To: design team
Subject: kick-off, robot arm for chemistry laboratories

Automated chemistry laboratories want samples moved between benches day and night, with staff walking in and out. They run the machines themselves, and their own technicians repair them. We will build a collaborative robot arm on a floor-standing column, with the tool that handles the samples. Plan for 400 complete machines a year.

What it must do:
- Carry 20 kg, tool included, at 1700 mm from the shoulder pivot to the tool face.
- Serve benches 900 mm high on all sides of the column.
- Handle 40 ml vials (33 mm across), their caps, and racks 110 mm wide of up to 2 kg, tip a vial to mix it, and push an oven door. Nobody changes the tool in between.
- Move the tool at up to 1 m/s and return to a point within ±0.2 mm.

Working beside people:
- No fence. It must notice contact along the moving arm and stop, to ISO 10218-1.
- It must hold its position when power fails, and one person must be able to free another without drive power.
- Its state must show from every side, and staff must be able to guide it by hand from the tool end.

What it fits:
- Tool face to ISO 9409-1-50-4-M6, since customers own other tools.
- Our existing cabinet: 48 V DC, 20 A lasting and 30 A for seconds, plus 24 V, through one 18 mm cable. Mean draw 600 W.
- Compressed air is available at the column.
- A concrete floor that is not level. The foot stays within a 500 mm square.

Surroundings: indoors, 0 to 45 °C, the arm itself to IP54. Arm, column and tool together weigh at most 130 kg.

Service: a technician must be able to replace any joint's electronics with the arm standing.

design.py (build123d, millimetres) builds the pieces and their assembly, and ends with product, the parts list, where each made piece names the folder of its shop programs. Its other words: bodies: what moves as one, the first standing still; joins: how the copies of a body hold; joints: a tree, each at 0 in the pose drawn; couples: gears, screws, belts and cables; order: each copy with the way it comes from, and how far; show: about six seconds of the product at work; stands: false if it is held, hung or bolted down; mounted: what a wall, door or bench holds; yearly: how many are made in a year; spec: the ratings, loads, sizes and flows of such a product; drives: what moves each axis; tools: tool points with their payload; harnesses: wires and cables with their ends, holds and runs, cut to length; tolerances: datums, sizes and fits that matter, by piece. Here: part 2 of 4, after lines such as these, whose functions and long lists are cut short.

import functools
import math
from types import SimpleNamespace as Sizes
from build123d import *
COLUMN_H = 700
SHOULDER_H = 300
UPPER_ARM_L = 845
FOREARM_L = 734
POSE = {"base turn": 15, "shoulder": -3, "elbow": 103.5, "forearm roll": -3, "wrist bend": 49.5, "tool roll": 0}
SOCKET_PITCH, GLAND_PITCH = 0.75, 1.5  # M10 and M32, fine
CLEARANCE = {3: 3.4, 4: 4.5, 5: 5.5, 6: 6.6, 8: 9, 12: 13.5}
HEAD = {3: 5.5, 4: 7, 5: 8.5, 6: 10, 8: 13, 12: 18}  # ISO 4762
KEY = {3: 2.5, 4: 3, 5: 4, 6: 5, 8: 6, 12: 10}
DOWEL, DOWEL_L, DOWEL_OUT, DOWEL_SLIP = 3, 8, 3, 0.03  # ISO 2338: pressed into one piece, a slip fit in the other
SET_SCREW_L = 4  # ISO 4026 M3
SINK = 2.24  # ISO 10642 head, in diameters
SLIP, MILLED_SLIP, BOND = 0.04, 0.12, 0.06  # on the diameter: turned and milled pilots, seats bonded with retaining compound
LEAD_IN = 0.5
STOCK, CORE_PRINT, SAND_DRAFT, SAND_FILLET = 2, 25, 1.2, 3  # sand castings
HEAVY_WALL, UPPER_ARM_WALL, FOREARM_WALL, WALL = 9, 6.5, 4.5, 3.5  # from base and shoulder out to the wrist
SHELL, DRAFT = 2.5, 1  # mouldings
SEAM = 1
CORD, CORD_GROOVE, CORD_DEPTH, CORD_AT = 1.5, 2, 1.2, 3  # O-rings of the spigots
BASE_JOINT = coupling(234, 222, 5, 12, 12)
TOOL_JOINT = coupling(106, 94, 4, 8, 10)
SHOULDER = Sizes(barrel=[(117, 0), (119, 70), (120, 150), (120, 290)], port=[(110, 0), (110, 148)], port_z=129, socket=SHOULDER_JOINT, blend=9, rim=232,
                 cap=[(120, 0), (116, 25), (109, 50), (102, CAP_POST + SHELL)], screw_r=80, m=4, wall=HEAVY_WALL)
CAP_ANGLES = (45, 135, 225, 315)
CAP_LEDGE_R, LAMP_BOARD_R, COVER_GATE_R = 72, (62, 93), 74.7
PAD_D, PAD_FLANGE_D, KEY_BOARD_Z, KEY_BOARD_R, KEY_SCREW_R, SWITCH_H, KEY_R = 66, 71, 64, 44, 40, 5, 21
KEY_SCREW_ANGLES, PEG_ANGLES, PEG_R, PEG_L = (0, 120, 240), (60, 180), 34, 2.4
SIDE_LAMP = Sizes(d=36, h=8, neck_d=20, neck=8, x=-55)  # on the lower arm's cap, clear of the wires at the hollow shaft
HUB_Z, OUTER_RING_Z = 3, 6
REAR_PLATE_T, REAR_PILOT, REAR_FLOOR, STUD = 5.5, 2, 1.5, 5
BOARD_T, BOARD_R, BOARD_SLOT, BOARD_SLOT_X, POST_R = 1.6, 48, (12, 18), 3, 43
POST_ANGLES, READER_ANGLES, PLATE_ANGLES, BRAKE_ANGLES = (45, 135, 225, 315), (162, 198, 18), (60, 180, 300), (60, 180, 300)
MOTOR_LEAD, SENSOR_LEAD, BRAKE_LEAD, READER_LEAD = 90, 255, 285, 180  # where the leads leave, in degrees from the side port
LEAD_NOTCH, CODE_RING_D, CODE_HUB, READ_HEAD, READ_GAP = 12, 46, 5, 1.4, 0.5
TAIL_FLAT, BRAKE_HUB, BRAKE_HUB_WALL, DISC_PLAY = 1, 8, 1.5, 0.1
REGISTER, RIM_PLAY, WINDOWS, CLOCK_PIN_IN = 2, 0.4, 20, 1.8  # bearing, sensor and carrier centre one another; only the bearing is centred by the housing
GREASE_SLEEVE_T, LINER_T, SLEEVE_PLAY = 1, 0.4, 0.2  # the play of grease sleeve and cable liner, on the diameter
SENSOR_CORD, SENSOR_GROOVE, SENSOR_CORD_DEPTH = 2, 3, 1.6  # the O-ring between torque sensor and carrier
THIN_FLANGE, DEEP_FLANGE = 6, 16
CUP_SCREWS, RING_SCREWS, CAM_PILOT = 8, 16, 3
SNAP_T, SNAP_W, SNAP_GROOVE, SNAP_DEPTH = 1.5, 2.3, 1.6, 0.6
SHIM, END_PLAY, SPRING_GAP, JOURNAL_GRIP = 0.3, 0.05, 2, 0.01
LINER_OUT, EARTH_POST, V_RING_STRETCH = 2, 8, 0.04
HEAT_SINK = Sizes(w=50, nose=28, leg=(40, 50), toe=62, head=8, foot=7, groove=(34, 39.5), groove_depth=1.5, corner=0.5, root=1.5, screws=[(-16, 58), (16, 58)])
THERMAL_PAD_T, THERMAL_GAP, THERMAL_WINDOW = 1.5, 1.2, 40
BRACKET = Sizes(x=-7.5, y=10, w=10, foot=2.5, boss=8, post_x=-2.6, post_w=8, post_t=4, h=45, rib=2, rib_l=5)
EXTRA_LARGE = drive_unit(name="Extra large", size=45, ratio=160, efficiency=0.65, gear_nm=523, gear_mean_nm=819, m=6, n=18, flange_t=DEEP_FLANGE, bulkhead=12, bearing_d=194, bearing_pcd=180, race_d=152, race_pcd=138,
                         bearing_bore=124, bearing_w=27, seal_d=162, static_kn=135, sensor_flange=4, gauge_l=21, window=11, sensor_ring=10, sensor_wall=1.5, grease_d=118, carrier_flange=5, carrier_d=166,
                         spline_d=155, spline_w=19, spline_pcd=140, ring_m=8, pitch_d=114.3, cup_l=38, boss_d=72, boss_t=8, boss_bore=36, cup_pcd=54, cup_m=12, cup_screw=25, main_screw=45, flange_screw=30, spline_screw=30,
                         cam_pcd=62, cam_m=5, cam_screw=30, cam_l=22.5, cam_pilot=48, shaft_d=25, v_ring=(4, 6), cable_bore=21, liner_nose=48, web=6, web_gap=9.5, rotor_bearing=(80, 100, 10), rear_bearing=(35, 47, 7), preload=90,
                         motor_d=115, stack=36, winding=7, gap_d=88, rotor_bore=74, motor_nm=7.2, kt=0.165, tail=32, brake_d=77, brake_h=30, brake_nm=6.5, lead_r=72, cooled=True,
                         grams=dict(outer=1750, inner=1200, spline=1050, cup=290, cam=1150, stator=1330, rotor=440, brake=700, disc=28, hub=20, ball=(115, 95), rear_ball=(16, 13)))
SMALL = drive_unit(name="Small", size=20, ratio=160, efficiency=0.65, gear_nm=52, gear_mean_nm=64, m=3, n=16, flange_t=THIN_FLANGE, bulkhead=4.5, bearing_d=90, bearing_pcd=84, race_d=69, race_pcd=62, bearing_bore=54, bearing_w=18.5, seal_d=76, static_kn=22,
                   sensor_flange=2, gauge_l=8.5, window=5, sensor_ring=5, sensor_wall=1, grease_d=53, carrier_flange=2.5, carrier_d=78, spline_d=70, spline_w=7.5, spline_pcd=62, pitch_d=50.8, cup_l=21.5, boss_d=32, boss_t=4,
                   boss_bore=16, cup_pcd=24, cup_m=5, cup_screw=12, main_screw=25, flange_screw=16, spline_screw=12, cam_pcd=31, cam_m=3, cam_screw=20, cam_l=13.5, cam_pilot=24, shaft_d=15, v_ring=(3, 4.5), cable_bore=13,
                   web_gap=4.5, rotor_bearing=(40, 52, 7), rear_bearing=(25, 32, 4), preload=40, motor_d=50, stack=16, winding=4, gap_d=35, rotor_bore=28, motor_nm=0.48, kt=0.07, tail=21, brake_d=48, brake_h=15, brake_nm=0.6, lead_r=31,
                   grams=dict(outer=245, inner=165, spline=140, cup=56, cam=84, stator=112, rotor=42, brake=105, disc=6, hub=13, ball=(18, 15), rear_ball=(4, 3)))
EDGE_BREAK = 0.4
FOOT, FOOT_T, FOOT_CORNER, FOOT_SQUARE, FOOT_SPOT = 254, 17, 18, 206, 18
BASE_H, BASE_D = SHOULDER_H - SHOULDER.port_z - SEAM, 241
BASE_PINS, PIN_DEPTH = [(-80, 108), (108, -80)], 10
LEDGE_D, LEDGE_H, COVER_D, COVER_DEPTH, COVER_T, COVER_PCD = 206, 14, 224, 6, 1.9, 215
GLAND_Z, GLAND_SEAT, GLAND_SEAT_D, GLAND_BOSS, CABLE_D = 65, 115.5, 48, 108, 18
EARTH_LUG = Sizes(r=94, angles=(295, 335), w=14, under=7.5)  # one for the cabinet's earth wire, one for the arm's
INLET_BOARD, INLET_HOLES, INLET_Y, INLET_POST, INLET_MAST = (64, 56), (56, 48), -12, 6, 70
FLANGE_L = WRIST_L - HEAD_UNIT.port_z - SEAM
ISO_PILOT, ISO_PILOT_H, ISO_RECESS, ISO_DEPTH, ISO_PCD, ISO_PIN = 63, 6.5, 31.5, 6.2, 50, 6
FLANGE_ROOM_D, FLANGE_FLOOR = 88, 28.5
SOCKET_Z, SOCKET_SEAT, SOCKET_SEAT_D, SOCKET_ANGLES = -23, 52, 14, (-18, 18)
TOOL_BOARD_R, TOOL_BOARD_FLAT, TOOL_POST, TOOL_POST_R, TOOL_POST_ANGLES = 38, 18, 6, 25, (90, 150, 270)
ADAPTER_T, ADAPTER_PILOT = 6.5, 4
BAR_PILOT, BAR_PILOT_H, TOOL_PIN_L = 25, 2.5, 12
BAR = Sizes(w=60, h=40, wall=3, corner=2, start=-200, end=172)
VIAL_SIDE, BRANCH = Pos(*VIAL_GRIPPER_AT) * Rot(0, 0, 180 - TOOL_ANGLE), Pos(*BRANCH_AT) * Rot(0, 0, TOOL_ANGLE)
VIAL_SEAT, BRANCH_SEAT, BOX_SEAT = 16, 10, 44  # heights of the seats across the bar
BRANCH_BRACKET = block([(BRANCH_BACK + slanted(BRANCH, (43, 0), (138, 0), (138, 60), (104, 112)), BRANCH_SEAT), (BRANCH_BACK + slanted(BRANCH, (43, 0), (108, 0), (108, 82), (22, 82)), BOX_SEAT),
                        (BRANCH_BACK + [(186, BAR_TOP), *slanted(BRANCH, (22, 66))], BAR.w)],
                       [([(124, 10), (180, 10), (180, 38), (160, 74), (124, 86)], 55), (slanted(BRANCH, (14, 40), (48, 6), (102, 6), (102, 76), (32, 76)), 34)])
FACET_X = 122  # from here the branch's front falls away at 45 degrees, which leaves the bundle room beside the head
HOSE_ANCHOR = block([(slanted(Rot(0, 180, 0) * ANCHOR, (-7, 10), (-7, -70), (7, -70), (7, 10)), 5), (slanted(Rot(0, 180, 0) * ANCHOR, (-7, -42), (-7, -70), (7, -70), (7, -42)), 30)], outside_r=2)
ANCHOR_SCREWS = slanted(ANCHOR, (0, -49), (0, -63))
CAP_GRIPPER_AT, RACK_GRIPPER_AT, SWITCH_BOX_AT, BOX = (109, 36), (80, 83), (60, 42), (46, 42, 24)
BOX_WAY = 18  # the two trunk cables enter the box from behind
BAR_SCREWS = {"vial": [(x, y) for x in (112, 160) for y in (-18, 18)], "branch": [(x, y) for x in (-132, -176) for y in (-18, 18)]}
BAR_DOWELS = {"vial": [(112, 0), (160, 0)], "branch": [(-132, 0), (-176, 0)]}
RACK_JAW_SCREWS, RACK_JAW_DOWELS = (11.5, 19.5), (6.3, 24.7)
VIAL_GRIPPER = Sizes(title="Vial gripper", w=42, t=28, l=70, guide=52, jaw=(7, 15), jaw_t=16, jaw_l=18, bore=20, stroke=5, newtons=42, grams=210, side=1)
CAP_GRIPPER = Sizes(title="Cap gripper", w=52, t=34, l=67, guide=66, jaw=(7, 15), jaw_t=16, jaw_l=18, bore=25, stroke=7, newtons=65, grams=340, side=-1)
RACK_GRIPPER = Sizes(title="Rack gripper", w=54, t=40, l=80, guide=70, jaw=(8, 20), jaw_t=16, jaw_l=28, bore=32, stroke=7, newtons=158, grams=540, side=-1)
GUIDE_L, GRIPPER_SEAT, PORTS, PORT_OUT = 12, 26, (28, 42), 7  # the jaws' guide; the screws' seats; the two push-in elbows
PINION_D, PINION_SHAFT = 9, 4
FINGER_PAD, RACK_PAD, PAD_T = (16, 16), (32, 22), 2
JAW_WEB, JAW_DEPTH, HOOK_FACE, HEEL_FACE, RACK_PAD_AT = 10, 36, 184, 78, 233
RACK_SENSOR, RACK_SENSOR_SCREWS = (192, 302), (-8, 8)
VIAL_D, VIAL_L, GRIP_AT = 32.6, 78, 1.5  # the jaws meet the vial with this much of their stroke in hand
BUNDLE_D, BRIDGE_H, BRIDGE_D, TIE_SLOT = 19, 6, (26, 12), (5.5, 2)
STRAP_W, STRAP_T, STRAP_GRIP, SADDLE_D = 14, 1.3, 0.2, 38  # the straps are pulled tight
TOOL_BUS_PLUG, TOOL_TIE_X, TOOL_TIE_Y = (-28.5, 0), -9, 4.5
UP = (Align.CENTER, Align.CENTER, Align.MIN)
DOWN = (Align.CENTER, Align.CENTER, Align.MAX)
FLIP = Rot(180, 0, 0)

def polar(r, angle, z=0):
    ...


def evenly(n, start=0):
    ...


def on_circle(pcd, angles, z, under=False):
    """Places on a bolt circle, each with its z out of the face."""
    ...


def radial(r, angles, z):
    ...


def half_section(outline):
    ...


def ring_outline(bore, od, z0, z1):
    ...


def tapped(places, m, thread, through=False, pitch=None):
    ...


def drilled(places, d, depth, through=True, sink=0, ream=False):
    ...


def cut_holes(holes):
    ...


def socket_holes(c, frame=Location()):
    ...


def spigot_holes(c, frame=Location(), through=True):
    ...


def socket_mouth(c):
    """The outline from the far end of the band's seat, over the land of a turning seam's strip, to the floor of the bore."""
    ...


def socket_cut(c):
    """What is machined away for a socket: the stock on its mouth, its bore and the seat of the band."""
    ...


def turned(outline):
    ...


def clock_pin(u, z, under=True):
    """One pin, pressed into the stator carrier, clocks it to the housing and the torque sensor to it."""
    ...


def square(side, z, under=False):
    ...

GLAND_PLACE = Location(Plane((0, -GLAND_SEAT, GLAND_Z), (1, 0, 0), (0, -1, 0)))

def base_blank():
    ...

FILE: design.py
def base_core():
    c, neck = BASE_JOINT, BASE_JOINT.bore - 2 * STOCK - 2
    with BuildPart() as core:
        revolve(half_section([(0, -CORE_PRINT), (LEDGE_D - 4, -CORE_PRINT), (LEDGE_D, -STOCK), (LEDGE_D, LEDGE_H), (BASE_D - 2 * HEAVY_WALL, LEDGE_H, 2),
                              (neck, BASE_H - c.depth - 4), (neck, BASE_H + STOCK), (neck - 4, BASE_H + CORE_PRINT), (0, BASE_H + CORE_PRINT)]), Axis.Z)
        boss = turned([(27, 0), (GLAND_SEAT_D - 4, 0), (GLAND_SEAT_D + 24, 18), (14, 18)])
        add(boss.moved(GLAND_PLACE * Pos(0, 0, GLAND_BOSS - GLAND_SEAT)), mode=Mode.SUBTRACT)
        with BuildSketch(Plane.XY.offset(EARTH_LUG.under)):
            with Locations([Rot(0, 0, a) * Pos(EARTH_LUG.r + 15, 0) for a in EARTH_LUG.angles]):
                SlotCenterToCenter(30, EARTH_LUG.w)
        extrude(amount=FOOT_T - EARTH_LUG.under, mode=Mode.SUBTRACT)
    return core.part


def base_underside_holes():
    return (drilled(square(FOOT_SQUARE, 0, True), CLEARANCE[8], FOOT_T) + drilled([Pos(x, y, 0) * FLIP for x, y in BASE_PINS], 5.03, 9, False, ream=True)
            + tapped(on_circle(COVER_PCD, evenly(4, 45), COVER_DEPTH, True), 3, LEDGE_H - COVER_DEPTH, True) + tapped(earth_lugs(EARTH_LUG.under, True), 5, FOOT_T - EARTH_LUG.under, True))


def earth_lugs(z=FOOT_T - STOCK, under=False):
    return on_circle(2 * EARTH_LUG.r, EARTH_LUG.angles, z, under)


def gland_hole():
    return tapped([GLAND_PLACE], 32, GLAND_SEAT - GLAND_BOSS, True, GLAND_PITCH)


def make_base():
    with BuildPart() as base:
        add(base_blank())
        add(base_core(), mode=Mode.SUBTRACT)
        split(bisect_by=Plane.XY, keep=Keep.TOP)
        Cylinder(COVER_D / 2 + 0.5, COVER_DEPTH, align=UP, mode=Mode.SUBTRACT)
        add(socket_cut(BASE_JOINT).moved(Pos(0, 0, BASE_H)), mode=Mode.SUBTRACT)
        with Locations(square(FOOT_SQUARE, FOOT_T - STOCK) + earth_lugs()):
            Cylinder(FOOT_SPOT / 2, 5, align=UP, mode=Mode.SUBTRACT)
        with Locations(GLAND_PLACE):
            Cylinder(GLAND_SEAT_D / 2, 10, align=UP, mode=Mode.SUBTRACT)
        cut_holes(base_underside_holes() + gland_hole() + socket_holes(BASE_JOINT, Pos(0, 0, BASE_H)))
    return base.part


def inlet_posts():
    return [(x * INLET_HOLES[0] / 2, INLET_Y + y * INLET_HOLES[1] / 2) for x in (-1, 1) for y in (-1, 1)]


def base_cover_sketch():
    with BuildSketch() as cover:
        Circle(COVER_D / 2)
        with PolarLocations(COVER_PCD / 2, 4, 45):
            Circle(CLEARANCE[3] / 2, mode=Mode.SUBTRACT)
        with Locations(inlet_posts()):
            Circle(CLEARANCE[3] / 2, mode=Mode.SUBTRACT)
    return cover.sketch


def make_base_cover():
    with BuildPart() as cover:
        extrude(base_cover_sketch(), COVER_T)
    return cover.part


# ================================================================ made pieces of the drive units, the turned ones drawn from the housing's output face
def output_flange_outline(u, c):
    """At base, shoulder and elbow, where the arm's tilting moment crosses it, the flange is as deep as its spigot."""
    d, root, top, groove = c.bore - (MILLED_SLIP if u.deep else SLIP), c.bore - 2 * CORD_DEPTH, -SEAM, -SEAM - CORD_AT
    recess = u.race_pcd - HEAD[u.m] - 3.5 if u.deep else c.bore - 2 * c.rim
    return [(u.boss_d, top - THIN_FLANGE), (recess, top - THIN_FLANGE, 1), (recess, top - c.depth, LEAD_IN), (d, top - c.depth, LEAD_IN), (d, groove - CORD_GROOVE / 2),
            (root, groove - CORD_GROOVE / 2), (root, groove + CORD_GROOVE / 2), (d, groove + CORD_GROOVE / 2), (d, top, 0.3), (u.boss_d, top, LEAD_IN)]


def output_flange_holes(u):
    return drilled(on_circle(u.race_pcd, evenly(u.n), -SEAM - u.flange_t, True), CLEARANCE[u.m], u.flange_t)


def output_flange_rim_holes(u, c):
    return spigot_holes(c, Pos(0, 0, -SEAM), not u.deep)


def make_output_flange(u, c):
    with BuildPart() as flange:
        revolve(half_section(output_flange_outline(u, c)), Axis.Z)
        cut_holes(output_flange_holes(u) + output_flange_rim_holes(u, c))
    return flange.part


def output_hub_outline(u):
    nose, pilot = -SEAM - 3, HUB_Z + 3
    return [(u.boss_bore, nose, LEAD_IN), (u.boss_d - SLIP, nose, LEAD_IN), (u.boss_d - SLIP, -SEAM), (u.race_d, -SEAM, 0.3), (u.race_d, HUB_Z, 0.3), (u.bearing_bore, HUB_Z),
            (u.bearing_bore, pilot, LEAD_IN), (u.boss_d + 3, pilot, 1), (u.boss_d + 3, u.z_cup, 1.5), (u.boss_bore, u.z_cup, 0.3)]


def output_hub_holes(u):
    return (drilled(on_circle(u.race_pcd, evenly(u.n), -SEAM, True), CLEARANCE[u.m], HUB_Z + SEAM)
            + tapped(on_circle(u.cup_pcd, evenly(CUP_SCREWS), u.z_cup), u.cup_m, u.cup_screw - u.boss_t + max(2, u.cup_m / 4)))


def make_output_hub(u):
    with BuildPart() as hub:
        revolve(half_section(output_hub_outline(u)), Axis.Z)
        cut_holes(output_hub_holes(u))
    return hub.part


def output_shaft_outline(u):
    collar, step, seat, shank = -SEAM - 3, u.z_cup + u.boss_t - 0.5, u.boss_bore - BOND / 2, u.shaft_d - SLIP / 2
    return [(u.cable_bore, u.z_shaft_nose, LEAD_IN), (u.boss_bore + 3, u.z_shaft_nose, 0.3), (u.boss_bore + 3, collar), (seat, collar), (seat, step - 1), (shank, step), (shank, u.z_shaft_end, 0.3), (u.cable_bore, u.z_shaft_end, 0.3)]


def make_output_shaft(u):
    with BuildPart() as shaft:
        revolve(half_section(output_shaft_outline(u)), Axis.Z)
    return shaft.part


def cable_liner(u):
    """Bore, outside and ends of the wound polyester tube that keeps the wires off the shaft. At base and shoulder it reaches on along the axis, so that the thick wires twist over 310 mm."""
    return u.cable_bore - SLEEVE_PLAY - 2 * LINER_T, u.cable_bore - SLEEVE_PLAY, u.z_shaft_nose - u.liner_nose, u.z_shaft_end + LINER_OUT


def grease_sleeve(u):
    """Bore, outside and ends of the wall that keeps the grease at the cup, and out of the torque sensor's windows."""
    return u.grease_d, u.grease_d + 2 * GREASE_SLEEVE_T, u.z_ledge, u.z_spline - 1


def sensor_tube(u):
    bore = grease_sleeve(u)[1] + SLEEVE_PLAY
    return bore, bore + 2 * u.sensor_wall


def torque_sensor_outline(u, stock=0):
    """stock: what turning leaves on the diameter of the three registers, which are ground in one setting."""
    (bore, tube), ring, lip, rim = sensor_tube(u), u.z_spline - u.sensor_ring, u.spline_d + 3, u.bearing_d - RIM_PLAY
    front, rear, seat, hollow = u.seal_d + stock, u.carrier_bore + stock, u.spline_d - stock, u.seal_d - 5
    root, near, far = u.carrier_bore - 2 * SENSOR_CORD_DEPTH, u.z_cord - SENSOR_GROOVE / 2, u.z_cord + SENSOR_GROOVE / 2
    return [(u.grease_d, u.z_ledge - 1, 0.3), (hollow, u.z_ledge - 1), (hollow, u.z_sensor - REGISTER), (front, u.z_sensor - REGISTER, 0.3 + stock / 2), (front, u.z_sensor), (rim, u.z_sensor, 0.3), (rim, u.z_carrier, 0.3),
            (rear, u.z_carrier), (rear, u.z_gauge, 0.3 + stock / 2), (tube, u.z_gauge), (tube, ring), (lip, ring), (lip, near), (root, near), (root, far), (lip, far), (lip, u.z_spline + 2, 0.3),
            (seat, u.z_spline + 2, 0.3 + stock / 2), (seat, u.z_spline), (bore, u.z_spline, 0.3), (bore, u.z_ledge), (u.grease_d, u.z_ledge)]


def ring_angles():
    """The rigid ring's screws; the gauges' lead passes between two of them."""
    return evenly(RING_SCREWS, SENSOR_LEAD + 180 / RING_SCREWS)


def torque_sensor_holes(u):
    return (drilled(on_circle(u.bearing_pcd, evenly(u.n), u.z_sensor, True), CLEARANCE[u.m], u.sensor_flange) + tapped(on_circle(u.spline_pcd, ring_angles(), u.z_spline), u.ring_m, u.sensor_ring, True)
            + drilled(on_circle(u.spline_pcd, [SENSOR_LEAD], u.z_spline), CLEARANCE[u.m], u.sensor_ring) + drilled(clock_pin(u, u.z_sensor), DOWEL + RIM_PLAY, u.sensor_flange))


def torque_sensor_windows(u):
    return drilled(radial(sensor_tube(u)[1] / 2, evenly(WINDOWS, SENSOR_LEAD + 180 / WINDOWS), (u.z_gauge + u.z_spline - u.sensor_ring) / 2), u.window, u.sensor_wall + 0.5)


def make_torque_sensor(u):
    """The webs between the windows of the thin tube carry the gear's whole reaction from the rigid ring to the housing, and shear under it."""
    with BuildPart() as sensor:
        revolve(half_section(torque_sensor_outline(u)), Axis.Z)
        cut_holes(torque_sensor_holes(u) + torque_sensor_windows(u))
    return sensor.part


def stator_carrier_outline(u):
    """Its web leads the winding's heat to the housing."""
    seat, bore, room, flange, web = u.rotor_bearing[1], u.carrier_bore, u.motor_d - 2, u.sleeve + 13, u.z_web + u.web
    neck, root, groove = min(seat - 3, room), seat + 2 * SNAP_DEPTH, u.z_clip - END_PLAY
    return [(bore, u.z_carrier, LEAD_IN), (u.bearing_d - RIM_PLAY, u.z_carrier, 0.3), (u.bearing_d - RIM_PLAY, u.z_seat, LEAD_IN), (u.carrier_d - RIM_PLAY, u.z_seat), (u.carrier_d - RIM_PLAY, web, 1), (u.sleeve, web),
            (u.sleeve, u.z_plate - 6), (flange, u.z_plate - 6), (flange, u.z_plate, LEAD_IN), (u.motor_d + BOND, u.z_plate, 0.3), (u.motor_d + BOND, u.z_stack), (room, u.z_stack), (room, u.z_shoulder + 2),
            (neck, u.z_shoulder + 2), (neck, u.z_shoulder), (seat, u.z_shoulder), (seat, groove + SNAP_GROOVE), (root, groove + SNAP_GROOVE), (root, groove), (seat, groove), (seat, u.z_web, 0.3), (bore, u.z_web)]


def stator_carrier_holes(u):
    return (drilled(on_circle(u.bearing_pcd, evenly(u.n), u.z_carrier, True), CLEARANCE[u.m], u.carrier_flange) + drilled(on_circle(2 * u.lead_r, [SENSOR_LEAD], u.z_web, True), 5.5, u.web)
            + tapped(on_circle(u.plate_pcd, PLATE_ANGLES, u.z_plate), 3, 6, True) + drilled(clock_pin(u, u.z_carrier), DOWEL, u.carrier_flange, ream=True))


def make_stator_carrier(u):
    with BuildPart() as carrier:
        revolve(half_section(stator_carrier_outline(u)), Axis.Z)
        cut_holes(stator_carrier_holes(u))
        with Locations((0, u.sleeve / 2, u.z_stack + u.stack)):  # the motor's leads leave here
            Box(LEAD_NOTCH, 24, 20, align=UP, mode=Mode.SUBTRACT)
    return carrier.part


def rotor_shaft_outline(u, stock=0):
    """stock: what turning leaves on the diameter of the cam's pilot and both journals, which are ground in one setting."""
    (front, _, _), (rear, _, width), bore, magnets, tip = u.rotor_bearing, u.rear_bearing, u.shaft_d + 2, u.rotor_bore - BOND, u.motor_ring_seat - SLIP / 2
    pilot, first, second, root = u.cam_pilot + stock, front + JOURNAL_GRIP + stock, rear + JOURNAL_GRIP + stock, front - 2 * SNAP_DEPTH
    nose, groove, collar, stack_end, journal_end, hub_end = u.z_cam - CAM_PILOT, u.z_bearing - SNAP_GROOVE, u.z_shoulder + 1.5, u.z_stack + u.stack, u.z_rear_bearing + width, u.z_brake_hub + BRAKE_HUB
    return [(bore, nose, 0.3), (pilot, nose, 0.3 + stock / 2), (pilot, u.z_cam), (first, u.z_cam, LEAD_IN + stock / 2), (first, groove), (root, groove), (root, u.z_bearing), (first, u.z_bearing), (first, u.z_shoulder),
            (front + 3, u.z_shoulder, 0.2), (front + 3, collar, 0.3), (u.rotor_bore + 3, collar), (u.rotor_bore + 3, u.z_stack), (magnets, u.z_stack), (magnets, stack_end - LEAD_IN), (u.rotor_bore - 1, stack_end),
            (rear + 2, stack_end), (rear + 2, u.z_rear_bearing), (second, u.z_rear_bearing), (second, journal_end - stock), (rear - 0.6, journal_end + 0.6), (rear - 0.6, u.z_brake_hub), (u.tail - BOND, u.z_brake_hub),
            (u.tail - BOND, hub_end - LEAD_IN), (tip, hub_end), (tip, u.z_rotor_end, 0.3), (bore, u.z_rotor_end, 0.3)]


def rotor_shaft_holes(u):
    return tapped(on_circle(u.cam_pcd, evenly(4), u.z_cam, True), u.cam_m, u.cam_screw - u.cam_l + 1.5)


def make_rotor_shaft(u):
    with BuildPart() as shaft:
        revolve(half_section(rotor_shaft_outline(u)), Axis.Z)
        cut_holes(rotor_shaft_holes(u))
        with Locations((0, 0, u.z_brake_hub)):
            with PolarLocations((u.flats - MILLED_SLIP) / 2, 2):  # two flats drive the brake's hub
                Box(4, u.tail, 20, align=(Align.MIN, Align.CENTER, Align.MIN), mode=Mode.SUBTRACT)
    return shaft.part


def rear_plate_outline(u):
    """Its pilot and the seat of the rotor's rear bearing are turned in one chucking."""
    d, pilot, seat, hole = max(2 * POST_R + 8, u.sleeve + 13), u.motor_d + BOND, u.rear_bearing[1], u.rear_bearing[0] + 3
    under, floor = u.z_plate - REAR_PILOT, u.z_spring + SPRING_GAP
    boss = [(seat + 5, u.z_rear_bearing, LEAD_IN), (seat + 5, under)] if u.z_rear_bearing < under else []
    return [(hole, floor), (seat, floor), (seat, u.z_rear_bearing, LEAD_IN), *boss, (pilot, under, 0.3), (pilot, u.z_plate), (d, u.z_plate, LEAD_IN), (d, u.z_brake, LEAD_IN), (hole, u.z_brake, 0.3)]


def rear_plate_holes(u):
    post_thread = REAR_PLATE_T + (0 if u is SMALL else REAR_PILOT)
    return (drilled(on_circle(u.plate_pcd, PLATE_ANGLES, u.z_brake), CLEARANCE[3], REAR_PLATE_T) + tapped(on_circle(2 * POST_R, POST_ANGLES + READER_ANGLES, u.z_brake), 3, post_thread, True)
            + tapped(on_circle(u.brake_d - 7, BRAKE_ANGLES, u.z_brake), 3, REAR_PLATE_T + REAR_PILOT, True) + tapped(heat_sink_screws(u.z_brake) if u.cooled else [], 3, REAR_PLATE_T, True))


def make_rear_plate(u):
    with BuildPart() as plate:
        revolve(half_section(rear_plate_outline(u)), Axis.Z)
        cut_holes(rear_plate_holes(u))
    return plate.part


def heat_sink_screws(z):
    return [Pos(x, y, z) for x, y in HEAT_SINK.screws]


def heat_sink_height():
    return EXTRA_LARGE.z_board - EXTRA_LARGE.z_brake - THERMAL_GAP


def heat_sink_section():
    """The extrusion, from the rear plate's face. Sole and lands are milled down by their corners' radius."""
    s, top = HEAT_SINK, heat_sink_height()
    (inner, outer), (near, far), r, floor, chin = s.leg, s.groove, s.corner, top - s.groove_depth, top - s.head
    outline = [(inner, -r), (s.toe, -r), (s.toe, s.foot), (outer, s.foot), (outer, top + r), (far, top + r), (far, floor), (near, floor), (near, top + r), (s.nose, top + r), (s.nose, chin), (inner, chin)]
    with BuildSketch() as section:
        Polygon(*outline, align=None)
        for corner in outline:
            fillet(section.vertices().sort_by_distance(corner)[0], s.root if corner in ((outer, s.foot), (inner, chin)) else r)
    return section.sketch


def heat_sink_holes():
    return drilled([p * FLIP for p in heat_sink_screws(0)], CLEARANCE[3], HEAT_SINK.foot)


def make_heat_sink():
    """Leads the heat of the board's bridge past the brake to the rear plate. Its groove clears the capacitors and the thermistor under the bridge."""
    s, section = HEAT_SINK, Plane.YZ * heat_sink_section()
    with BuildPart() as sink:
        extrude(section, s.w / 2, both=True)
        Box(s.w, 2 * s.toe, heat_sink_height(), align=UP, mode=Mode.INTERSECT)
        cut_holes(heat_sink_holes())
    return sink.part


def thermal_pad_sketch():
    s = HEAT_SINK
    with BuildSketch() as pad:
        for (near, far), width, mode in (((s.nose, s.leg[1]), s.w, Mode.ADD), (s.groove, THERMAL_WINDOW, Mode.SUBTRACT)):
            with Locations((0, (near + far) / 2)):
                RectangleRounded(width, far - near, 1, mode=mode)
    return pad.sketch


def make_thermal_pad():
    """Very soft, insulating gap filler of 6 W/m K, which the board squeezes onto the heat sink."""
    with BuildPart() as pad:
        extrude(thermal_pad_sketch(), THERMAL_PAD_T)
    return pad.part


def make_cable_bracket():
    """Stands on the drive board; the wires that twist in the hollow shaft are tied to its post."""
    b = BRACKET
    with BuildPart() as bracket:
        with BuildSketch():
            with Locations((b.x + 0.5, 0)):
                RectangleRounded(b.w, 2 * b.y + 8, 3)
        extrude(amount=b.foot, taper=DRAFT)
        with BuildSketch():
            with Locations((b.post_x - b.post_t / 2, 0)):
                RectangleRounded(b.post_t, b.post_w, 0.8)
        extrude(amount=b.h, taper=0.6)
        for z, length, thick in ((0, b.rib_l, b.rib + 0.5), (b.h - 10, 0.2, b.rib - 0.5)):
            with BuildSketch(Plane.XY.offset(z)):
                with Locations((b.post_x - b.post_t / 2, 0)):
                    Rectangle(b.post_t / 2 + length, thick, align=(Align.MAX, Align.CENTER))
        loft()
        with Locations((b.x, b.y), (b.x, -b.y)):
            Cone(3.2, 3, b.boss, align=UP)
            Cone(1.2, 1.1, b.boss, align=UP, mode=Mode.SUBTRACT)
    return bracket.part


# ================================================================ boards
def drive_board_sketch(stretch):
    with BuildSketch() as board:
        with Locations((0, stretch / 2)):
            SlotCenterToCenter(stretch, 2 * BOARD_R, rotation=90) if stretch else Circle(BOARD_R)
        with Locations((BOARD_SLOT_X, 0)):  # an XT60 plug passes beside the bracket
            RectangleRounded(*BOARD_SLOT, 2, mode=Mode.SUBTRACT)
    return board.sketch


def lamp_board_sketch():
    with BuildSketch() as board:
        Circle(LAMP_BOARD_R[1])
        Circle(LAMP_BOARD_R[0], mode=Mode.SUBTRACT)
        with Locations(polar(COVER_GATE_R, CAP_ANGLES[0])):  # clears the gate's mark on the top cover
            Circle(1.5, mode=Mode.SUBTRACT)
    return board.sketch


def key_board_sketch():
    with BuildSketch() as board:
        Circle(KEY_BOARD_R)
    return board.sketch


def tool_board_sketch():
    with BuildSketch() as board:
        Circle(TOOL_BOARD_R)
        with Locations((TOOL_BOARD_FLAT + TOOL_BOARD_R, 0)):
            Rectangle(2 * TOOL_BOARD_R, 2 * TOOL_BOARD_R, mode=Mode.SUBTRACT)
    return board.sketch


def inlet_board_sketch():
    with BuildSketch() as board:
        with Locations((0, INLET_Y)):
            RectangleRounded(*INLET_BOARD, 3)
    return board.sketch


BOARD_HOLES = {"drive": [(*polar(POST_R, a)[:2], 3.2) for a in POST_ANGLES] + [(BRACKET.x, y, 3.2) for y in (BRACKET.y, -BRACKET.y)],
               "lamp": [(*polar(SHOULDER.screw_r, a)[:2], 4.3) for a in CAP_ANGLES],
               "key": [(*polar(KEY_SCREW_R, a)[:2], 3.2) for a in KEY_SCREW_ANGLES] + [(*polar(PEG_R, a)[:2], 2.2) for a in PEG_ANGLES],
               "tool": [(*polar(TOOL_POST_R, a)[:2], 3.2) for a in TOOL_POST_ANGLES] + [(TOOL_TIE_X, y, 3.2) for y in (TOOL_TIE_Y, -TOOL_TIE_Y)],
               "inlet": [(x, y, 3.2) for x, y in inlet_posts()]}


def make_board(sketch, holes):
    with BuildPart() as board:
        extrude(sketch, BOARD_T)
        for x, y, d in holes:
            with Locations((x, y)):
                Hole(d / 2)
    return board.part


# ================================================================ tool flange and tool
def tool_flange_outline():
    c, face = TOOL_JOINT, -FLANGE_L
    return [(0, face + ISO_DEPTH), (ISO_RECESS, face + ISO_DEPTH), (ISO_RECESS, face, 1), (ISO_PILOT, face, 1), (ISO_PILOT, face + ISO_PILOT_H), (c.od, face + ISO_PILOT_H, 3), (c.od, -c.band),
            *socket_mouth(c), (FLANGE_ROOM_D, -c.depth), (FLANGE_ROOM_D, -FLANGE_FLOOR), (0, -FLANGE_FLOOR)]


def tool_flange_holes():
    return (tapped(on_circle(ISO_PCD, evenly(4, 45), -FLANGE_L, True), 6, 8) + drilled(on_circle(ISO_PCD, [0], -FLANGE_L, True), ISO_PIN, ISO_DEPTH, False, ream=True)
            + tapped(on_circle(2 * TOOL_POST_R, TOOL_POST_ANGLES, -FLANGE_FLOOR), 3, STUD + 1))


def tool_socket_holes():
    return tapped(radial(SOCKET_SEAT, SOCKET_ANGLES, SOCKET_Z), 10, SOCKET_SEAT - FLANGE_ROOM_D / 2 + 1, True, SOCKET_PITCH)


def make_tool_flange():
    with BuildPart() as flange:
        revolve(half_section(tool_flange_outline()), Axis.Z)
        with Locations(radial(SOCKET_SEAT, SOCKET_ANGLES, SOCKET_Z)):
            Cylinder(SOCKET_SEAT_D / 2, 3, align=UP, mode=Mode.SUBTRACT)
        cut_holes(tool_flange_holes() + tool_socket_holes() + socket_holes(TOOL_JOINT))
    return flange.part


def tool_adapter_outline():
    return [(20, -ADAPTER_PILOT, 0.3), (ISO_RECESS - SLIP, -ADAPTER_PILOT, LEAD_IN), (ISO_RECESS - SLIP, 0), (ISO_PILOT, 0, LEAD_IN), (ISO_PILOT, ADAPTER_T, LEAD_IN),
            (BAR_PILOT - SLIP, ADAPTER_T), (BAR_PILOT - SLIP, ADAPTER_T + BAR_PILOT_H, LEAD_IN), (20, ADAPTER_T + BAR_PILOT_H, 0.3)]


def tool_adapter_holes():
    return drilled(on_circle(ISO_PCD, evenly(4, 45), ADAPTER_T), CLEARANCE[6], ADAPTER_T) + drilled(on_circle(ISO_PCD, [0, 90], ADAPTER_T), ISO_PIN, ADAPTER_T, ream=True)


def make_tool_adapter():
    with BuildPart() as adapter:
        revolve(half_section(tool_adapter_outline()), Axis.Z)
        cut_holes(tool_adapter_holes())
    return adapter.part


SIDE = Location(Plane((0, BAR.w / 2, 0), (-1, 0, 0), (0, -1, 0)))
ANCHOR_PLACE = Pos(0, 0, BAR.w + HOSE_ANCHOR.levels[-1][1]) * Rot(0, 180, 0)


def bar_seats(end, pattern=BAR_SCREWS):
    """Places on the bar's outside where a bracket is fixed, each with its z into the bar."""
    if end == "anchor":
        return [SIDE * Pos(x, y, BAR.w) * FLIP for x, y in ANCHOR_SCREWS]
    return [Pos(x, y, ADAPTER_T) if end == "branch" else Pos(x, y, ADAPTER_T + BAR.h) * FLIP for x, y in pattern[end]]


def tool_bar_holes():
    """Screw holes, opposite each a hole for the driver, and reamed holes for the adapter's pilot and the dowels."""
    holes = (drilled(on_circle(ISO_PCD, evenly(4, 45), ADAPTER_T, True), CLEARANCE[6], BAR.wall) + drilled(on_circle(ISO_PCD, evenly(4, 45), ADAPTER_T + BAR.h), HEAD[6] + 1, BAR.wall, sink=HEAD[6] + 2)
             + drilled([Pos(0, 0, ADAPTER_T) * FLIP], BAR_PILOT, BAR.wall, ream=True) + drilled(on_circle(ISO_PCD, [0], ADAPTER_T, True), ISO_PIN + DOWEL_SLIP, BAR.wall, ream=True)
             + drilled([p * FLIP for end in BAR_DOWELS for p in bar_seats(end, BAR_DOWELS)], DOWEL + DOWEL_SLIP, BAR.wall, ream=True))
    for end, m, across in (("vial", 5, BAR.h), ("branch", 5, BAR.h), ("anchor", 4, BAR.w)):
        holes += drilled([p * FLIP for p in bar_seats(end)], CLEARANCE[m], BAR.wall) + drilled([p * Pos(0, 0, across) for p in bar_seats(end)], HEAD[m] + 1, BAR.wall, sink=HEAD[m] + 2)
    return holes


def tool_bar_blank():
    with BuildPart() as bar:
        with BuildSketch(Plane.YZ.offset(BAR.start)):
            with Locations((0, ADAPTER_T + BAR.h / 2)):
                RectangleRounded(BAR.w, BAR.h, BAR.corner)
                Rectangle(BAR.w - 2 * BAR.wall, BAR.h - 2 * BAR.wall, mode=Mode.SUBTRACT)
        extrude(amount=BAR.end - BAR.start)
    return bar.part


def make_tool_bar():
    with BuildPart() as bar:
        add(tool_bar_blank())
        chamfer(bar.faces().filter_by(Axis.X).edges(), EDGE_BREAK)
        cut_holes(tool_bar_holes())
    return bar.part


def rounded_outline(outline, inside_r, outside_r):
    turns = [(b[0] - a[0]) * (c[1] - b[1]) - (b[1] - a[1]) * (c[0] - b[0]) for a, b, c in zip(outline[-1:] + outline, outline, outline[1:] + outline[:1])]
    sense = sum(a[0] * b[1] - a[1] * b[0] for a, b in zip(outline, outline[1:] + outline[:1]))
    with BuildSketch() as sketch:
        Polygon(*(outline if sense > 0 else outline[::-1]), align=None)
        for corner, turn in zip(outline, turns):
            fillet(sketch.vertices().sort_by_distance((*corner, 0))[0], outside_r if turn * sense > 0 else inside_r)
    return sketch.sketch

def make_block(b, holes):
    with BuildPart() as body:
        floor = 0
        for outline, height in b.levels:
            extrude(rounded_outline(outline, b.inside_r, b.outside_r).moved(Pos(0, 0, floor)), height - floor, dir=(0, 0, 1))
            floor = height
        for outline, depth in b.pockets:
            extrude(rounded_outline(outline, b.outside_r, b.inside_r), depth, dir=(0, 0, 1), mode=Mode.SUBTRACT)
        if b is BRANCH_BRACKET:
            split(bisect_by=Plane((FACET_X, 0, BAR.w), z_dir=(-1, 0, 1)), keep=Keep.BOTTOM)
        cut_holes(holes)
    return body.part


# A gripper lies on its seat with its jaws toward its own +y.
VIAL_GRIPPER.seat = VIAL_SIDE * Pos(0, 0, VIAL_SEAT)
CAP_GRIPPER.seat = BRANCH * Pos(*CAP_GRIPPER_AT, BRANCH_SEAT) * Rot(0, 0, -90)
RACK_GRIPPER.seat = BRANCH * Pos(*RACK_GRIPPER_AT, BRANCH_SEAT)
SWITCH_BOX = BRANCH * Pos(*SWITCH_BOX_AT, BOX_SEAT)


def gripper_screws(g, z=0):
    return [Pos(side * (g.w / 2 - 8), 12, z) for side in (-1, 1)]


def box_screws(z=0):
    return [Pos(side * 17, side * 15, z) for side in (-1, 1)]


def gripper_dowels(g):
    return [Pos(side * (g.w / 2 - 8), 12 + 8 * side) for side in (-1, 1)]


def bracket_holes(end, *grippers):
    holes = tapped([SIDE.inverse() * p for p in bar_seats(end)], 5, 10.5) + drilled([SIDE.inverse() * p for p in bar_seats(end, BAR_DOWELS)], DOWEL, DOWEL_L - DOWEL_OUT + 1, False, ream=True)
    for g in grippers:
        holes += tapped([g.seat * p for p in gripper_screws(g)], 4, g.seat.position.Z, True) + drilled([g.seat * p for p in gripper_dowels(g)], DOWEL, g.seat.position.Z, ream=True)
    return holes


def vial_bracket_holes():
    return bracket_holes("vial", VIAL_GRIPPER)


def branch_bracket_holes():
    floor = BOX_SEAT - BRANCH_BRACKET.pockets[1][1]
    return bracket_holes("branch", CAP_GRIPPER, RACK_GRIPPER) + tapped([SWITCH_BOX * p for p in box_screws()], 4, floor, True) + drilled([SWITCH_BOX], BOX_WAY, floor)


def hose_anchor_holes():
    return tapped([(SIDE * ANCHOR_PLACE).inverse() * p for p in bar_seats("anchor")], 4, 10.5)


def on_rack_jaw(side, pattern, z=JAW_WEB):
    g = RACK_GRIPPER
    return [Pos(RACK_GRIPPER_AT[0] + side * sum(g.jaw) / 2, RACK_GRIPPER_AT[1] + g.l + y, z) for y in pattern]


def rack_finger_holes(side):
    under = lambda pattern: [p * FLIP for p in on_rack_jaw(side, pattern, 0)]
    sensor = tapped([Pos(RACK_SENSOR[0], RACK_SENSOR[1] + y, JAW_DEPTH) for y in RACK_SENSOR_SCREWS], 3, 7.5) if side > 0 else []
    return drilled(under(RACK_JAW_SCREWS), CLEARANCE[4], JAW_WEB) + drilled(under(RACK_JAW_DOWELS), DOWEL, JAW_WEB, ream=True) + sensor


def finger_holes(f):
    return drilled([Pos(0, y, f.t) for y in (4.5, 12.5)], CLEARANCE[3], f.t)


def make_finger(f):
    with BuildPart() as finger:
        Box(f.w, f.l, f.t, align=(Align.CENTER, Align.MIN, Align.MIN))
        with Locations((0, f.root, f.tip_t)):
            Box(f.w, f.l, f.t, align=(Align.CENTER, Align.MIN, Align.MIN), mode=Mode.SUBTRACT)
        cut_holes(finger_holes(f))
    return finger.part


def finger_pad_sketch(size):
    with BuildSketch() as pad:
        RectangleRounded(*size, 2)
    return pad.sketch


def make_finger_pad(size):
    with BuildPart() as pad:
        extrude(finger_pad_sketch(size), PAD_T)
    return pad.part


# ================================================================ bought parts
def make_cap_screw(m, length):
    with BuildPart() as screw:
        Cylinder(HEAD[m] / 2, m, align=UP)
        Cylinder(m / 2, length, align=DOWN)
        with BuildSketch(Plane.XY.offset(m)):
            RegularPolygon(KEY[m] / 2, 6, major_radius=False)
        extrude(amount=-0.55 * m, mode=Mode.SUBTRACT)
    return screw.part


def make_countersunk_screw(m, length):
    with BuildPart() as screw:
        revolve(half_section([(0, 0), (SINK * m, 0), (m, m * (1 - SINK) / 2), (m, -length), (0, -length)]), Axis.Z)
        with BuildSketch():
            RegularPolygon(KEY[m - 1] / 2, 6, major_radius=False)
        extrude(amount=-0.44 * m, mode=Mode.SUBTRACT)
    return screw.part


def make_tapping_screw():
    with BuildPart() as screw:
        revolve(half_section([(0, 2.4), (3.6, 2.4), (5.5, 1.4), (5.5, 0), (2.9, 0), (2.9, -7.2), (0.6, -9.5), (0, -9.5)]), Axis.Z)
    return screw.part


def make_set_screw():
    with BuildPart() as screw:
        revolve(half_section([(0, 0), (3, 0), (3, -SET_SCREW_L, 0.35), (0, -SET_SCREW_L)]), Axis.Z)
        with BuildSketch():
            RegularPolygon(0.75, 6, major_radius=False)
        extrude(amount=-1.5, mode=Mode.SUBTRACT)
    return screw.part


def make_nut():
    with BuildPart() as nut:
        with BuildSketch():
            RegularPolygon(HEAD[3] / 2, 6, major_radius=False)
        extrude(amount=2.4)
        Hole(1.5)
    return nut.part


def make_dowel(d, length):
    with BuildPart() as pin:  # an m6 pin is drawn at its nominal size
        Cylinder(d / 2, length, align=UP)
        chamfer(pin.edges().filter_by(GeomType.CIRCLE), 0.5)
    return pin.part


def make_diamond_pin(d, length, shank=PIN_DEPTH, tip=0.7):
    """Its head bears along x only, across the line to the round pin."""
    with BuildPart() as pin:
        add(make_dowel(d, length))
        with BuildSketch(Plane.XY.offset(shank)):
            Circle(d)
            Polygon((tip * d, 0), (0, 0.38 * d), (-tip * d, 0), (0, -0.38 * d), align=None, mode=Mode.SUBTRACT)
        extrude(amount=length, mode=Mode.SUBTRACT)
    return pin.part


def standoff_thread(length):
    return min(length - 0.8, 10)


def make_standoff(m, length, stud=STUD):
    with BuildPart() as post:
        with BuildSketch():
            RegularPolygon(HEAD[m] / 2, 6, major_radius=False)
        extrude(amount=length)
        Cylinder(m / 2, stud, align=DOWN)
        with Locations((0, 0, length)):
            Cylinder(m / 2, standoff_thread(length), align=DOWN, mode=Mode.SUBTRACT)
    return post.part


def roller_track(u, play=0):
    mid, r = u.z_sensor - u.bearing_w / 3, u.m / 2 + 0.5
    return [(u.race_d + play, mid - r), (u.race_d + play + 2 * r, mid), (u.race_d + play, mid + r)]


def race_holes(u):
    return tapped(on_circle(u.race_pcd, evenly(u.n), HUB_Z, True), u.m, 2 * u.m + 1)


def make_main_bearing_inner(u):
    with BuildPart() as ring:
        revolve(half_section([(u.bearing_bore, HUB_Z, LEAD_IN), (u.race_d, HUB_Z, LEAD_IN), *roller_track(u), (u.race_d, u.z_sensor - 1), (u.bearing_bore, u.z_sensor - 1)]), Axis.Z)
        cut_holes(race_holes(u))
    return ring.part


def make_main_bearing_outer(u):
    with BuildPart() as ring:
        revolve(half_section([(u.bearing_d, u.z_sensor, LEAD_IN), (u.bearing_d, OUTER_RING_Z), (u.seal_d, OUTER_RING_Z), (u.seal_d, OUTER_RING_Z + 4), (u.race_d + 0.1, OUTER_RING_Z + 4),
                              *roller_track(u, 0.1), (u.race_d + 0.1, u.z_sensor - REGISTER - 0.5), (u.seal_d, u.z_sensor - REGISTER - 0.5), (u.seal_d, u.z_sensor, 0.3)]), Axis.Z)
        with PolarLocations(u.bearing_pcd / 2, u.n):
            Hole(CLEARANCE[u.m] / 2)
    return ring.part


def make_lip_seal(u):
    z = OUTER_RING_Z
    with BuildPart() as seal:  # drawn as fitted, without the oversize of its rim and lip
        revolve(half_section([(u.race_d + 1.5, z), (u.seal_d, z), (u.seal_d, z + 4), (u.seal_d - 2, z + 4), (u.seal_d - 2, z + 1), (u.race_d + 3, z + 1), (u.race_d + 2, z + 3.5), (u.race_d, z + 3)]), Axis.Z)
    return seal.part


def make_rigid_ring(u):
    with BuildPart() as ring:
        revolve(half_section([(u.pitch_d + 0.2, u.z_spline), (u.spline_d, u.z_spline, LEAD_IN), (u.spline_d, u.z_cam, LEAD_IN), (u.pitch_d + 0.2, u.z_cam)]), Axis.Z)  # fine teeth
        with Locations(on_circle(u.spline_pcd, ring_angles(), u.z_cam)):
            Hole(CLEARANCE[u.ring_m] / 2)
        with Locations(on_circle(u.spline_pcd, [SENSOR_LEAD], u.z_cam)):
            Hole(CLEARANCE[u.m] / 2)
    return ring.part


def make_flexspline(u):
    d, z = u.pitch_d - 0.6, u.z_cup
    with BuildPart() as cup:
        revolve(half_section([(u.boss_bore, z), (u.boss_d, z), (u.boss_d, z + 0.5), (d - 0.6, z + 0.5, 2.5), (d - 0.6, u.z_spline - 1), (d, u.z_spline), (d, u.z_cam), (d - 2, u.z_cam), (d - 2, z + 1.2, 2),
                              (u.boss_d, z + 1.2), (u.boss_d, z + u.boss_t), (u.boss_bore, z + u.boss_t)]), Axis.Z)
        with PolarLocations(u.cup_pcd / 2, CUP_SCREWS):
            Hole(CLEARANCE[u.cup_m] / 2)
    return cup.part


def make_wave_generator(u):
    """The cam in its thin ball bearing, with a recess for the rotor's pilot."""
    d, bore, hub, balls, ball, floor = u.pitch_d - 2.7, u.shaft_d + 2, u.cam_pcd + HEAD[u.cam_m] + 1, 0.85 * u.pitch_d, 0.06 * u.pitch_d, u.z_cam - CAM_PILOT - 1
    with BuildPart() as cam:
        revolve(half_section([(bore, u.z_cam_face), (hub, u.z_cam_face), (hub, u.z_spline), (d, u.z_spline, LEAD_IN), (d, u.z_cam - 0.3), (balls + ball, u.z_cam - 0.3), (balls + ball, u.z_cam - 2),
                              (balls - ball, u.z_cam - 2), (balls - ball, u.z_cam), (u.cam_pilot, u.z_cam, LEAD_IN), (u.cam_pilot, floor), (bore, floor)]), Axis.Z)
        with Locations(on_circle(u.cam_pcd, evenly(4), u.z_cam)):
            Hole(CLEARANCE[u.cam_m] / 2)
    return cam.part


def make_ball_bearing(sizes, outer):
    bore, od, width = sizes
    split_d, ball = bore + 0.32 * (od - bore) + 0.1 * outer, width / 5
    track = [(split_d, 0), (split_d, width / 2 - ball), (split_d + 2 * ball, width / 2), (split_d, width / 2 + ball), (split_d, width)]
    with BuildPart() as ring:
        revolve(half_section([*track, (od if outer else bore, width, 0.3), (od if outer else bore, 0, 0.3)]), Axis.Z)
    return ring.part


def make_snap_ring(u):
    groove = u.rotor_bearing[1] + 2 * SNAP_DEPTH
    with BuildPart() as ring:
        Cylinder(groove / 2, SNAP_T, align=UP)
        Hole(groove / 2 - SNAP_W)
        with Locations((groove / 2, 0)):
            Box(10, 8, 10, mode=Mode.SUBTRACT)
    return ring.part


def make_shaft_snap_ring(u):
    root = u.rotor_bearing[0] / 2 - SNAP_DEPTH
    with BuildPart() as ring:
        Cylinder(root + SNAP_W, SNAP_T, align=UP)
        Hole(root)
        with Locations((root, 0)):
            Box(10, 4, 10, mode=Mode.SUBTRACT)
    return ring.part


def make_wave_spring(u):
    bore, od, _ = u.rear_bearing
    with BuildPart() as spring:  # 4 high when free; its waves are drawn as a ring of the working height
        Cylinder(od / 2 - 0.2, SPRING_GAP, align=UP)
        Hole((bore + od) / 4)
    return spring.part


def make_v_ring(u):
    d, bore, z, (width, height) = u.shaft_d, (1 - V_RING_STRETCH) * u.shaft_d, u.z_cam_face, u.v_ring
    with BuildPart() as seal:  # its lip is drawn bent back by the cam's face
        revolve(half_section([(bore, z - height), (d + 1.5 * width, z - height), (d + 2 * width, z - height / 2), (d + width, z - 0.4 * height), (d + 2 * width, z - 0.5), (d + 2 * width, z),
                              (d + 1.6 * width, z), (bore, z - height / 3)]), Axis.Z)
    return seal.part


def make_stator(u):
    z0, z1, coil = u.z_stack, u.z_stack + u.stack, u.motor_d - 4
    with BuildPart() as stator:
        revolve(half_section([(u.gap_d, z0), (u.gap_d + 1, z0), (u.gap_d + 1, z0 - u.winding, 1), (coil, z0 - u.winding, 1), (coil, z0), (u.motor_d, z0, 0.3), (u.motor_d, z1), (coil, z1),
                              (coil, z1 + u.winding, 1), (u.gap_d + 1, z1 + u.winding, 1), (u.gap_d + 1, z1), (u.gap_d, z1)]), Axis.Z)
    return stator.part


def make_rotor(u):
    with BuildPart() as rotor:
        revolve(half_section([(u.rotor_bore, u.z_stack, 0.3), (u.gap_d - 1.2, u.z_stack), (u.gap_d - 1.2, u.z_stack + u.stack), (u.rotor_bore, u.z_stack + u.stack)]), Axis.Z)
    return rotor.part


def make_brake(u):
    bore, slot = u.tail + 8, u.brake_d - 12
    with BuildPart() as brake:
        revolve(half_section([(bore, u.z_brake), (u.brake_d, u.z_brake), (u.brake_d, u.z_code), (bore, u.z_code), (bore, u.z_code - 2), (slot, u.z_code - 2), (slot, u.z_code - 4.2), (bore, u.z_code - 4.2)]), Axis.Z)
        with Locations(on_circle(u.brake_d - 7, BRAKE_ANGLES, u.z_code)):
            Hole(CLEARANCE[3] / 2)
    return brake.part


def brake_square(u, play=0):
    """The square, with its corners turned off, by which the hub drives the disc."""
    side = u.tail + 2 * BRAKE_HUB_WALL + play
    with BuildSketch() as section:
        Rectangle(side, side)
        Circle(side / 2 + 1.5, mode=Mode.INTERSECT)
    return section.sketch


def make_brake_hub(u):
    with BuildPart() as hub:
        with BuildSketch(Plane.XY.offset(u.z_brake_hub)):
            add(brake_square(u))
        extrude(amount=BRAKE_HUB)
        with BuildSketch(Plane.XY.offset(u.z_brake_hub)):
            Circle(u.tail / 2)
            Rectangle(u.flats, u.tail, mode=Mode.INTERSECT)
        extrude(amount=BRAKE_HUB, mode=Mode.SUBTRACT)
    return hub.part


def make_brake_disc(u):
    """It slides on the steel hub, to which the brake's maker matches it, and finds its own place between the brake's faces."""
    with BuildPart() as disc:
        with BuildSketch(Plane.XY.offset(u.z_code - 4.1)):
            Circle((u.brake_d - 13) / 2)
            add(brake_square(u, DISC_PLAY), mode=Mode.SUBTRACT)
        extrude(amount=2)
    return disc.part


def code_ring_hole(u, output):
    """Each ring slides on a plain seat: it is pushed onto a 0.5 feeler laid on the read heads, and its set screw is tightened through the housing's side port."""
    tip, z = (u.shaft_d / 2 - SLIP / 4, u.z_output_ring + 3.5) if output else ((u.flats - MILLED_SLIP) / 2, u.z_motor_ring + 2.3)
    return tapped(radial(tip + SET_SCREW_L, [0], z), 3, SET_SCREW_L + 0.3, True)


def make_motor_code_ring(u):
    bore, hub, z, top = u.motor_ring_seat, u.tail + 5.8, u.z_motor_ring, u.z_motor_ring + CODE_HUB
    with BuildPart() as ring:
        revolve(half_section([(bore, z, 0.25), (hub, z), (hub, top - 1), (CODE_RING_D, top - 1), (CODE_RING_D, top), (bore, top)]), Axis.Z)
        cut_holes(code_ring_hole(u, False))
    return ring.part


def make_output_code_ring(u):
    bore, hub, z = u.shaft_d, u.shaft_d + 7.8, u.z_output_ring
    with BuildPart() as ring:
        revolve(half_section([(bore, z, 0.15), (CODE_RING_D, z), (CODE_RING_D, z + 1), (hub, z + 1), (hub, z + 1 + CODE_HUB), (bore, z + 1 + CODE_HUB)]), Axis.Z)
        cut_holes(code_ring_hole(u, True))
    return ring.part


def make_encoder_reader():
    """A board between the two code rings. Toward each it has two heads opposite each other, whose mean is free of the ring's run-out and of its shift when the main bearing tilts."""
    track = CODE_RING_D / 2 - 1
    with BuildPart() as reader:
        with BuildSketch():
            for middle, half in ((READER_LEAD, 27), (READER_ANGLES[-1], 8)):
                Polygon((0, 0), polar(80, middle - half)[:2], polar(80, middle + half)[:2], align=None)
            Circle(track + 5)
            Circle(POST_R + 4, mode=Mode.INTERSECT)
            Circle(track - 7, mode=Mode.SUBTRACT)
        extrude(amount=BOARD_T)
        with Locations([(side * track, 0, z) for side in (-1, 1) for z in (-READ_HEAD, BOARD_T)]):
            Box(6, 8, READ_HEAD, align=UP)
        with Locations((-POST_R, 0, BOARD_T)):
            Box(6, 10, 3, align=UP)
        with Locations(on_circle(2 * POST_R, READER_ANGLES, 0)):
            Hole(CLEARANCE[3] / 2)
    return reader.part


def make_strain_gauges(u):
    """A foil with the gauges of two bridges, bonded on the sensor's webs, and the potted root of its lead."""
    tube, z = sensor_tube(u)[1], u.z_gauge + 0.5
    with BuildPart() as foil:
        revolve(half_section(ring_outline(tube + 0.04, tube + 0.8, z, z + u.gauge_l - REGISTER - 1)).moved(Rot(0, 0, SENSOR_LEAD - 80)), Axis.Z, 160)
        revolve(half_section(ring_outline(tube + 0.4, u.spline_pcd + 4, z, z + 2)).moved(Rot(0, 0, SENSOR_LEAD - 4)), Axis.Z, 8)
    return foil.part


def make_cable_gland():
    with BuildPart() as gland:
        revolve(half_section([(CABLE_D, -8), (32, -8), (32, 0), (46, 0), (46, 3, 1), (34, 3), (34, 31, 4), (CABLE_D, 31)]), Axis.Z)
        for z, height in ((3, 6), (13, 11)):
            with BuildSketch(Plane.XY.offset(z)):
                RegularPolygon(18, 6, major_radius=False)
                Circle(CABLE_D / 2, mode=Mode.SUBTRACT)
            extrude(amount=height)
    return gland.part


def make_side_lamp():
    """A low dome, whose neck passes the cap and ends in the lead."""
    s = SIDE_LAMP
    with BuildPart() as lamp:
        revolve(half_section([(0, -s.neck), (s.neck_d, -s.neck), (s.neck_d, 0), (s.d, 0), (s.d, s.h, 5), (0, s.h)]), Axis.Z)
    return lamp.part


def make_tool_socket():
    with BuildPart() as socket:
        with BuildSketch():
            RegularPolygon(6, 6, major_radius=False)
        extrude(amount=4)
        Cylinder(5, 8, align=DOWN)
        revolve(half_section(ring_outline(5.4, 8, -3, 4)), Axis.Z, mode=Mode.SUBTRACT)
    return socket.part


def gripper_ports(g, z):
    return [Pos(g.side * (g.w / 2 + PORT_OUT), y, z) for y in PORTS]


def make_gripper_body(g):
    with BuildPart() as body:
        Box(g.w, g.l - GUIDE_L, g.t, align=(Align.CENTER, Align.MIN, Align.MIN))
        chamfer(body.edges().filter_by(Axis.Y), 2)
        with Locations([(x, 0, g.t) for x in (-5, 5)]):  # two switch grooves, and the switch in one
            Box(4, g.l, 4, align=(Align.CENTER, Align.MIN, Align.MAX), mode=Mode.SUBTRACT)
        with Locations((5 * g.side, PORTS[0], g.t - 4)):
            Box(4, 22, 7, align=UP)
        with Locations((0, g.l, g.t / 2)):  # the guide, with the jaws' T-slot
            Box(g.guide, GUIDE_L, g.t - 6, align=(Align.CENTER, Align.MAX, Align.CENTER))
        with Locations((0, g.l - 6, g.t / 2)):
            Box(g.guide, 4.1, 14.1, mode=Mode.SUBTRACT)
            Box(g.guide, 8, 8.1, align=(Align.CENTER, Align.MIN, Align.CENTER), mode=Mode.SUBTRACT)
        with Locations(Location((0, g.l, g.t / 2), (-90, 0, 0))):
            Cylinder(PINION_SHAFT / 2 + 0.02, 14.05, align=DOWN, mode=Mode.SUBTRACT)
        with Locations(gripper_ports(g, g.t / 2)):  # push-in elbows, each with the knob of its throttle
            Cylinder(5.5, 2 * PORT_OUT + 1, rotation=(0, 90, 0))
            Cylinder(3, 2 * PORT_OUT + 12, rotation=(0, 90, 0))
            Cylinder(5, g.t / 2, align=UP)
        with Locations(gripper_screws(g)):
            Hole(CLEARANCE[4] / 2)
        with Locations(gripper_screws(g, GRIPPER_SEAT)):
            Cylinder(4, g.t, align=UP, mode=Mode.SUBTRACT)
        with Locations(gripper_dowels(g)):
            Cylinder((DOWEL + DOWEL_SLIP) / 2, DOWEL_OUT + 1, align=UP, mode=Mode.SUBTRACT)
    return body.part


def jaw_holes(g):
    if g is RACK_GRIPPER:
        return tapped([Pos(sum(g.jaw) / 2, y, g.jaw_t / 2) for y in RACK_JAW_SCREWS], 4, g.jaw_t, True)
    return tapped([Location(Plane((g.jaw[1], y, 0), (0, 0, 1), (1, 0, 0))) for y in (5.5, 13.5)], 3, g.jaw[1] - g.jaw[0], True)


def make_gripper_jaw(g):
    """Drawn from the middle of the body's end face."""
    width = g.jaw[1] - g.jaw[0]
    with BuildPart() as jaw:
        with Locations((sum(g.jaw) / 2 + 2.5, -6, 0)):
            Box(width + 4, 4, 14)
            Box(width + 4, 7, 8, align=(Align.CENTER, Align.MIN, Align.CENTER))
        with Locations((-g.stroke, -6, PINION_D / 2 + 0.05)):  # its rack
            Box(g.jaw[0] + g.stroke + 1, 4, 6.95 - PINION_D / 2, align=(Align.MIN, Align.CENTER, Align.MIN))
        with Locations((sum(g.jaw) / 2, 0.5, 0)):
            Box(width, g.jaw_l - 0.5, g.jaw_t, align=(Align.CENTER, Align.MIN, Align.CENTER))
        cut_holes(jaw_holes(g))
        if g is RACK_GRIPPER:
            with Locations([(sum(g.jaw) / 2, y) for y in RACK_JAW_DOWELS]):
                Hole((DOWEL + DOWEL_SLIP) / 2)
    return jaw.part


def make_gripper_pinion():
    with BuildPart() as pinion:  # drawn at its pitch circle
        revolve(half_section([(0, -14), (PINION_SHAFT, -14), (PINION_SHAFT, -8), (PINION_D, -8), (PINION_D, -4), (0, -4)]), Axis.Z)
    return pinion.part


def make_switch_box():
    with BuildPart() as box:
        Box(*BOX, align=UP)
        fillet(box.edges().filter_by(Axis.Z), 3)
        with Locations(box_screws()):
            Hole(CLEARANCE[4] / 2)
    return box.part


def make_rack_sensor():
    with BuildPart() as sensor:
        Box(24, 8, 6, align=UP)
        with Locations([(x, 0) for x in RACK_SENSOR_SCREWS]):
            Hole(CLEARANCE[3] / 2)
    return sensor.part


def make_valve_block():
    with BuildPart() as block:
        Box(88, 50, 8, align=UP)
        with Locations((0, 0, 8)):
            with GridLocations(20, 0, 3, 1):
                Box(18, 50, 30, align=UP)
                Cylinder(7, 38, align=UP)
        with GridLocations(76, 0, 2, 1):
            Hole(CLEARANCE[4] / 2)
    return block.part


def make_vial():
    with BuildPart() as vial:
        revolve(half_section([(0, 0), (VIAL_D, 0, 1), (VIAL_D, 16), (VIAL_D - 6, 16), (VIAL_D - 6, 18), (VIAL_D + 1, 22), (VIAL_D + 1, VIAL_L, 2), (0, VIAL_L)]), Axis.Z)
    return vial.part


def tie_bridge(r, swivel):
    """On the side of a round of radius r, along y."""
    with BuildPart() as bridge:
        with Locations(Pos(0, r) * Rot(0, swivel, 0) * Rot(-90, 0, 0)):
            Cone(BRIDGE_D[0] / 2, BRIDGE_D[1] / 2, BRIDGE_H, align=UP)
            Cylinder(BRIDGE_D[0] / 2, 2, align=DOWN)
            with Locations((0, 0, BRIDGE_H / 2)):
                Box(TIE_SLOT[0], BRIDGE_D[0], TIE_SLOT[1], mode=Mode.SUBTRACT)
    return bridge.part


def make_bundle_strap(r, swivel):
    bridge = tie_bridge(r, swivel)
    with BuildPart() as strap:
        Cylinder(r + 0.1 + STRAP_T, STRAP_W)
        add(bridge)
        Cylinder(r - STRAP_GRIP, SADDLE_D, mode=Mode.SUBTRACT)
    return strap.part


def make_bundle_saddle(r, swivel):
    """Its pliant foot takes the housing's curve."""
    bridge = tie_bridge(r, swivel)
    with BuildPart() as saddle:
        Cylinder(r + 0.1 + STRAP_T, 2 * SADDLE_D)
        Cylinder(SADDLE_D / 2, 2 * r, rotation=(-90, 0, 0), align=UP, mode=Mode.INTERSECT)
        add(bridge)
        Cylinder(r + 0.1, 2 * SADDLE_D, mode=Mode.SUBTRACT)
    return saddle.part


def make_tie_mount():
    with BuildPart() as mount:
        Box(19, 19, 1.5, align=UP)
        Box(8, 8, 5, align=UP)
        with Locations((0, 0, 1.5)):
            Box(5, 10, 2, align=UP, mode=Mode.SUBTRACT)
    return mount.part


# ================================================================ the links in their pose
MOUNT = Pos(0, 0, COLUMN_H)
LINK_1 = MOUNT * Pos(0, 0, SHOULDER_H) * Rot(0, 0, POSE["base turn"])
LINK_2 = LINK_1 * Rot(0, POSE["shoulder"], 0)
LINK_3 = LINK_2 * Pos(0, 0, UPPER_ARM_L) * Rot(0, POSE["elbow"], 0)
LINK_4 = LINK_3 * Rot(0, 0, POSE["forearm roll"])
LINK_5 = LINK_4 * Pos(0, 0, FOREARM_L) * Rot(0, POSE["wrist bend"], 0)
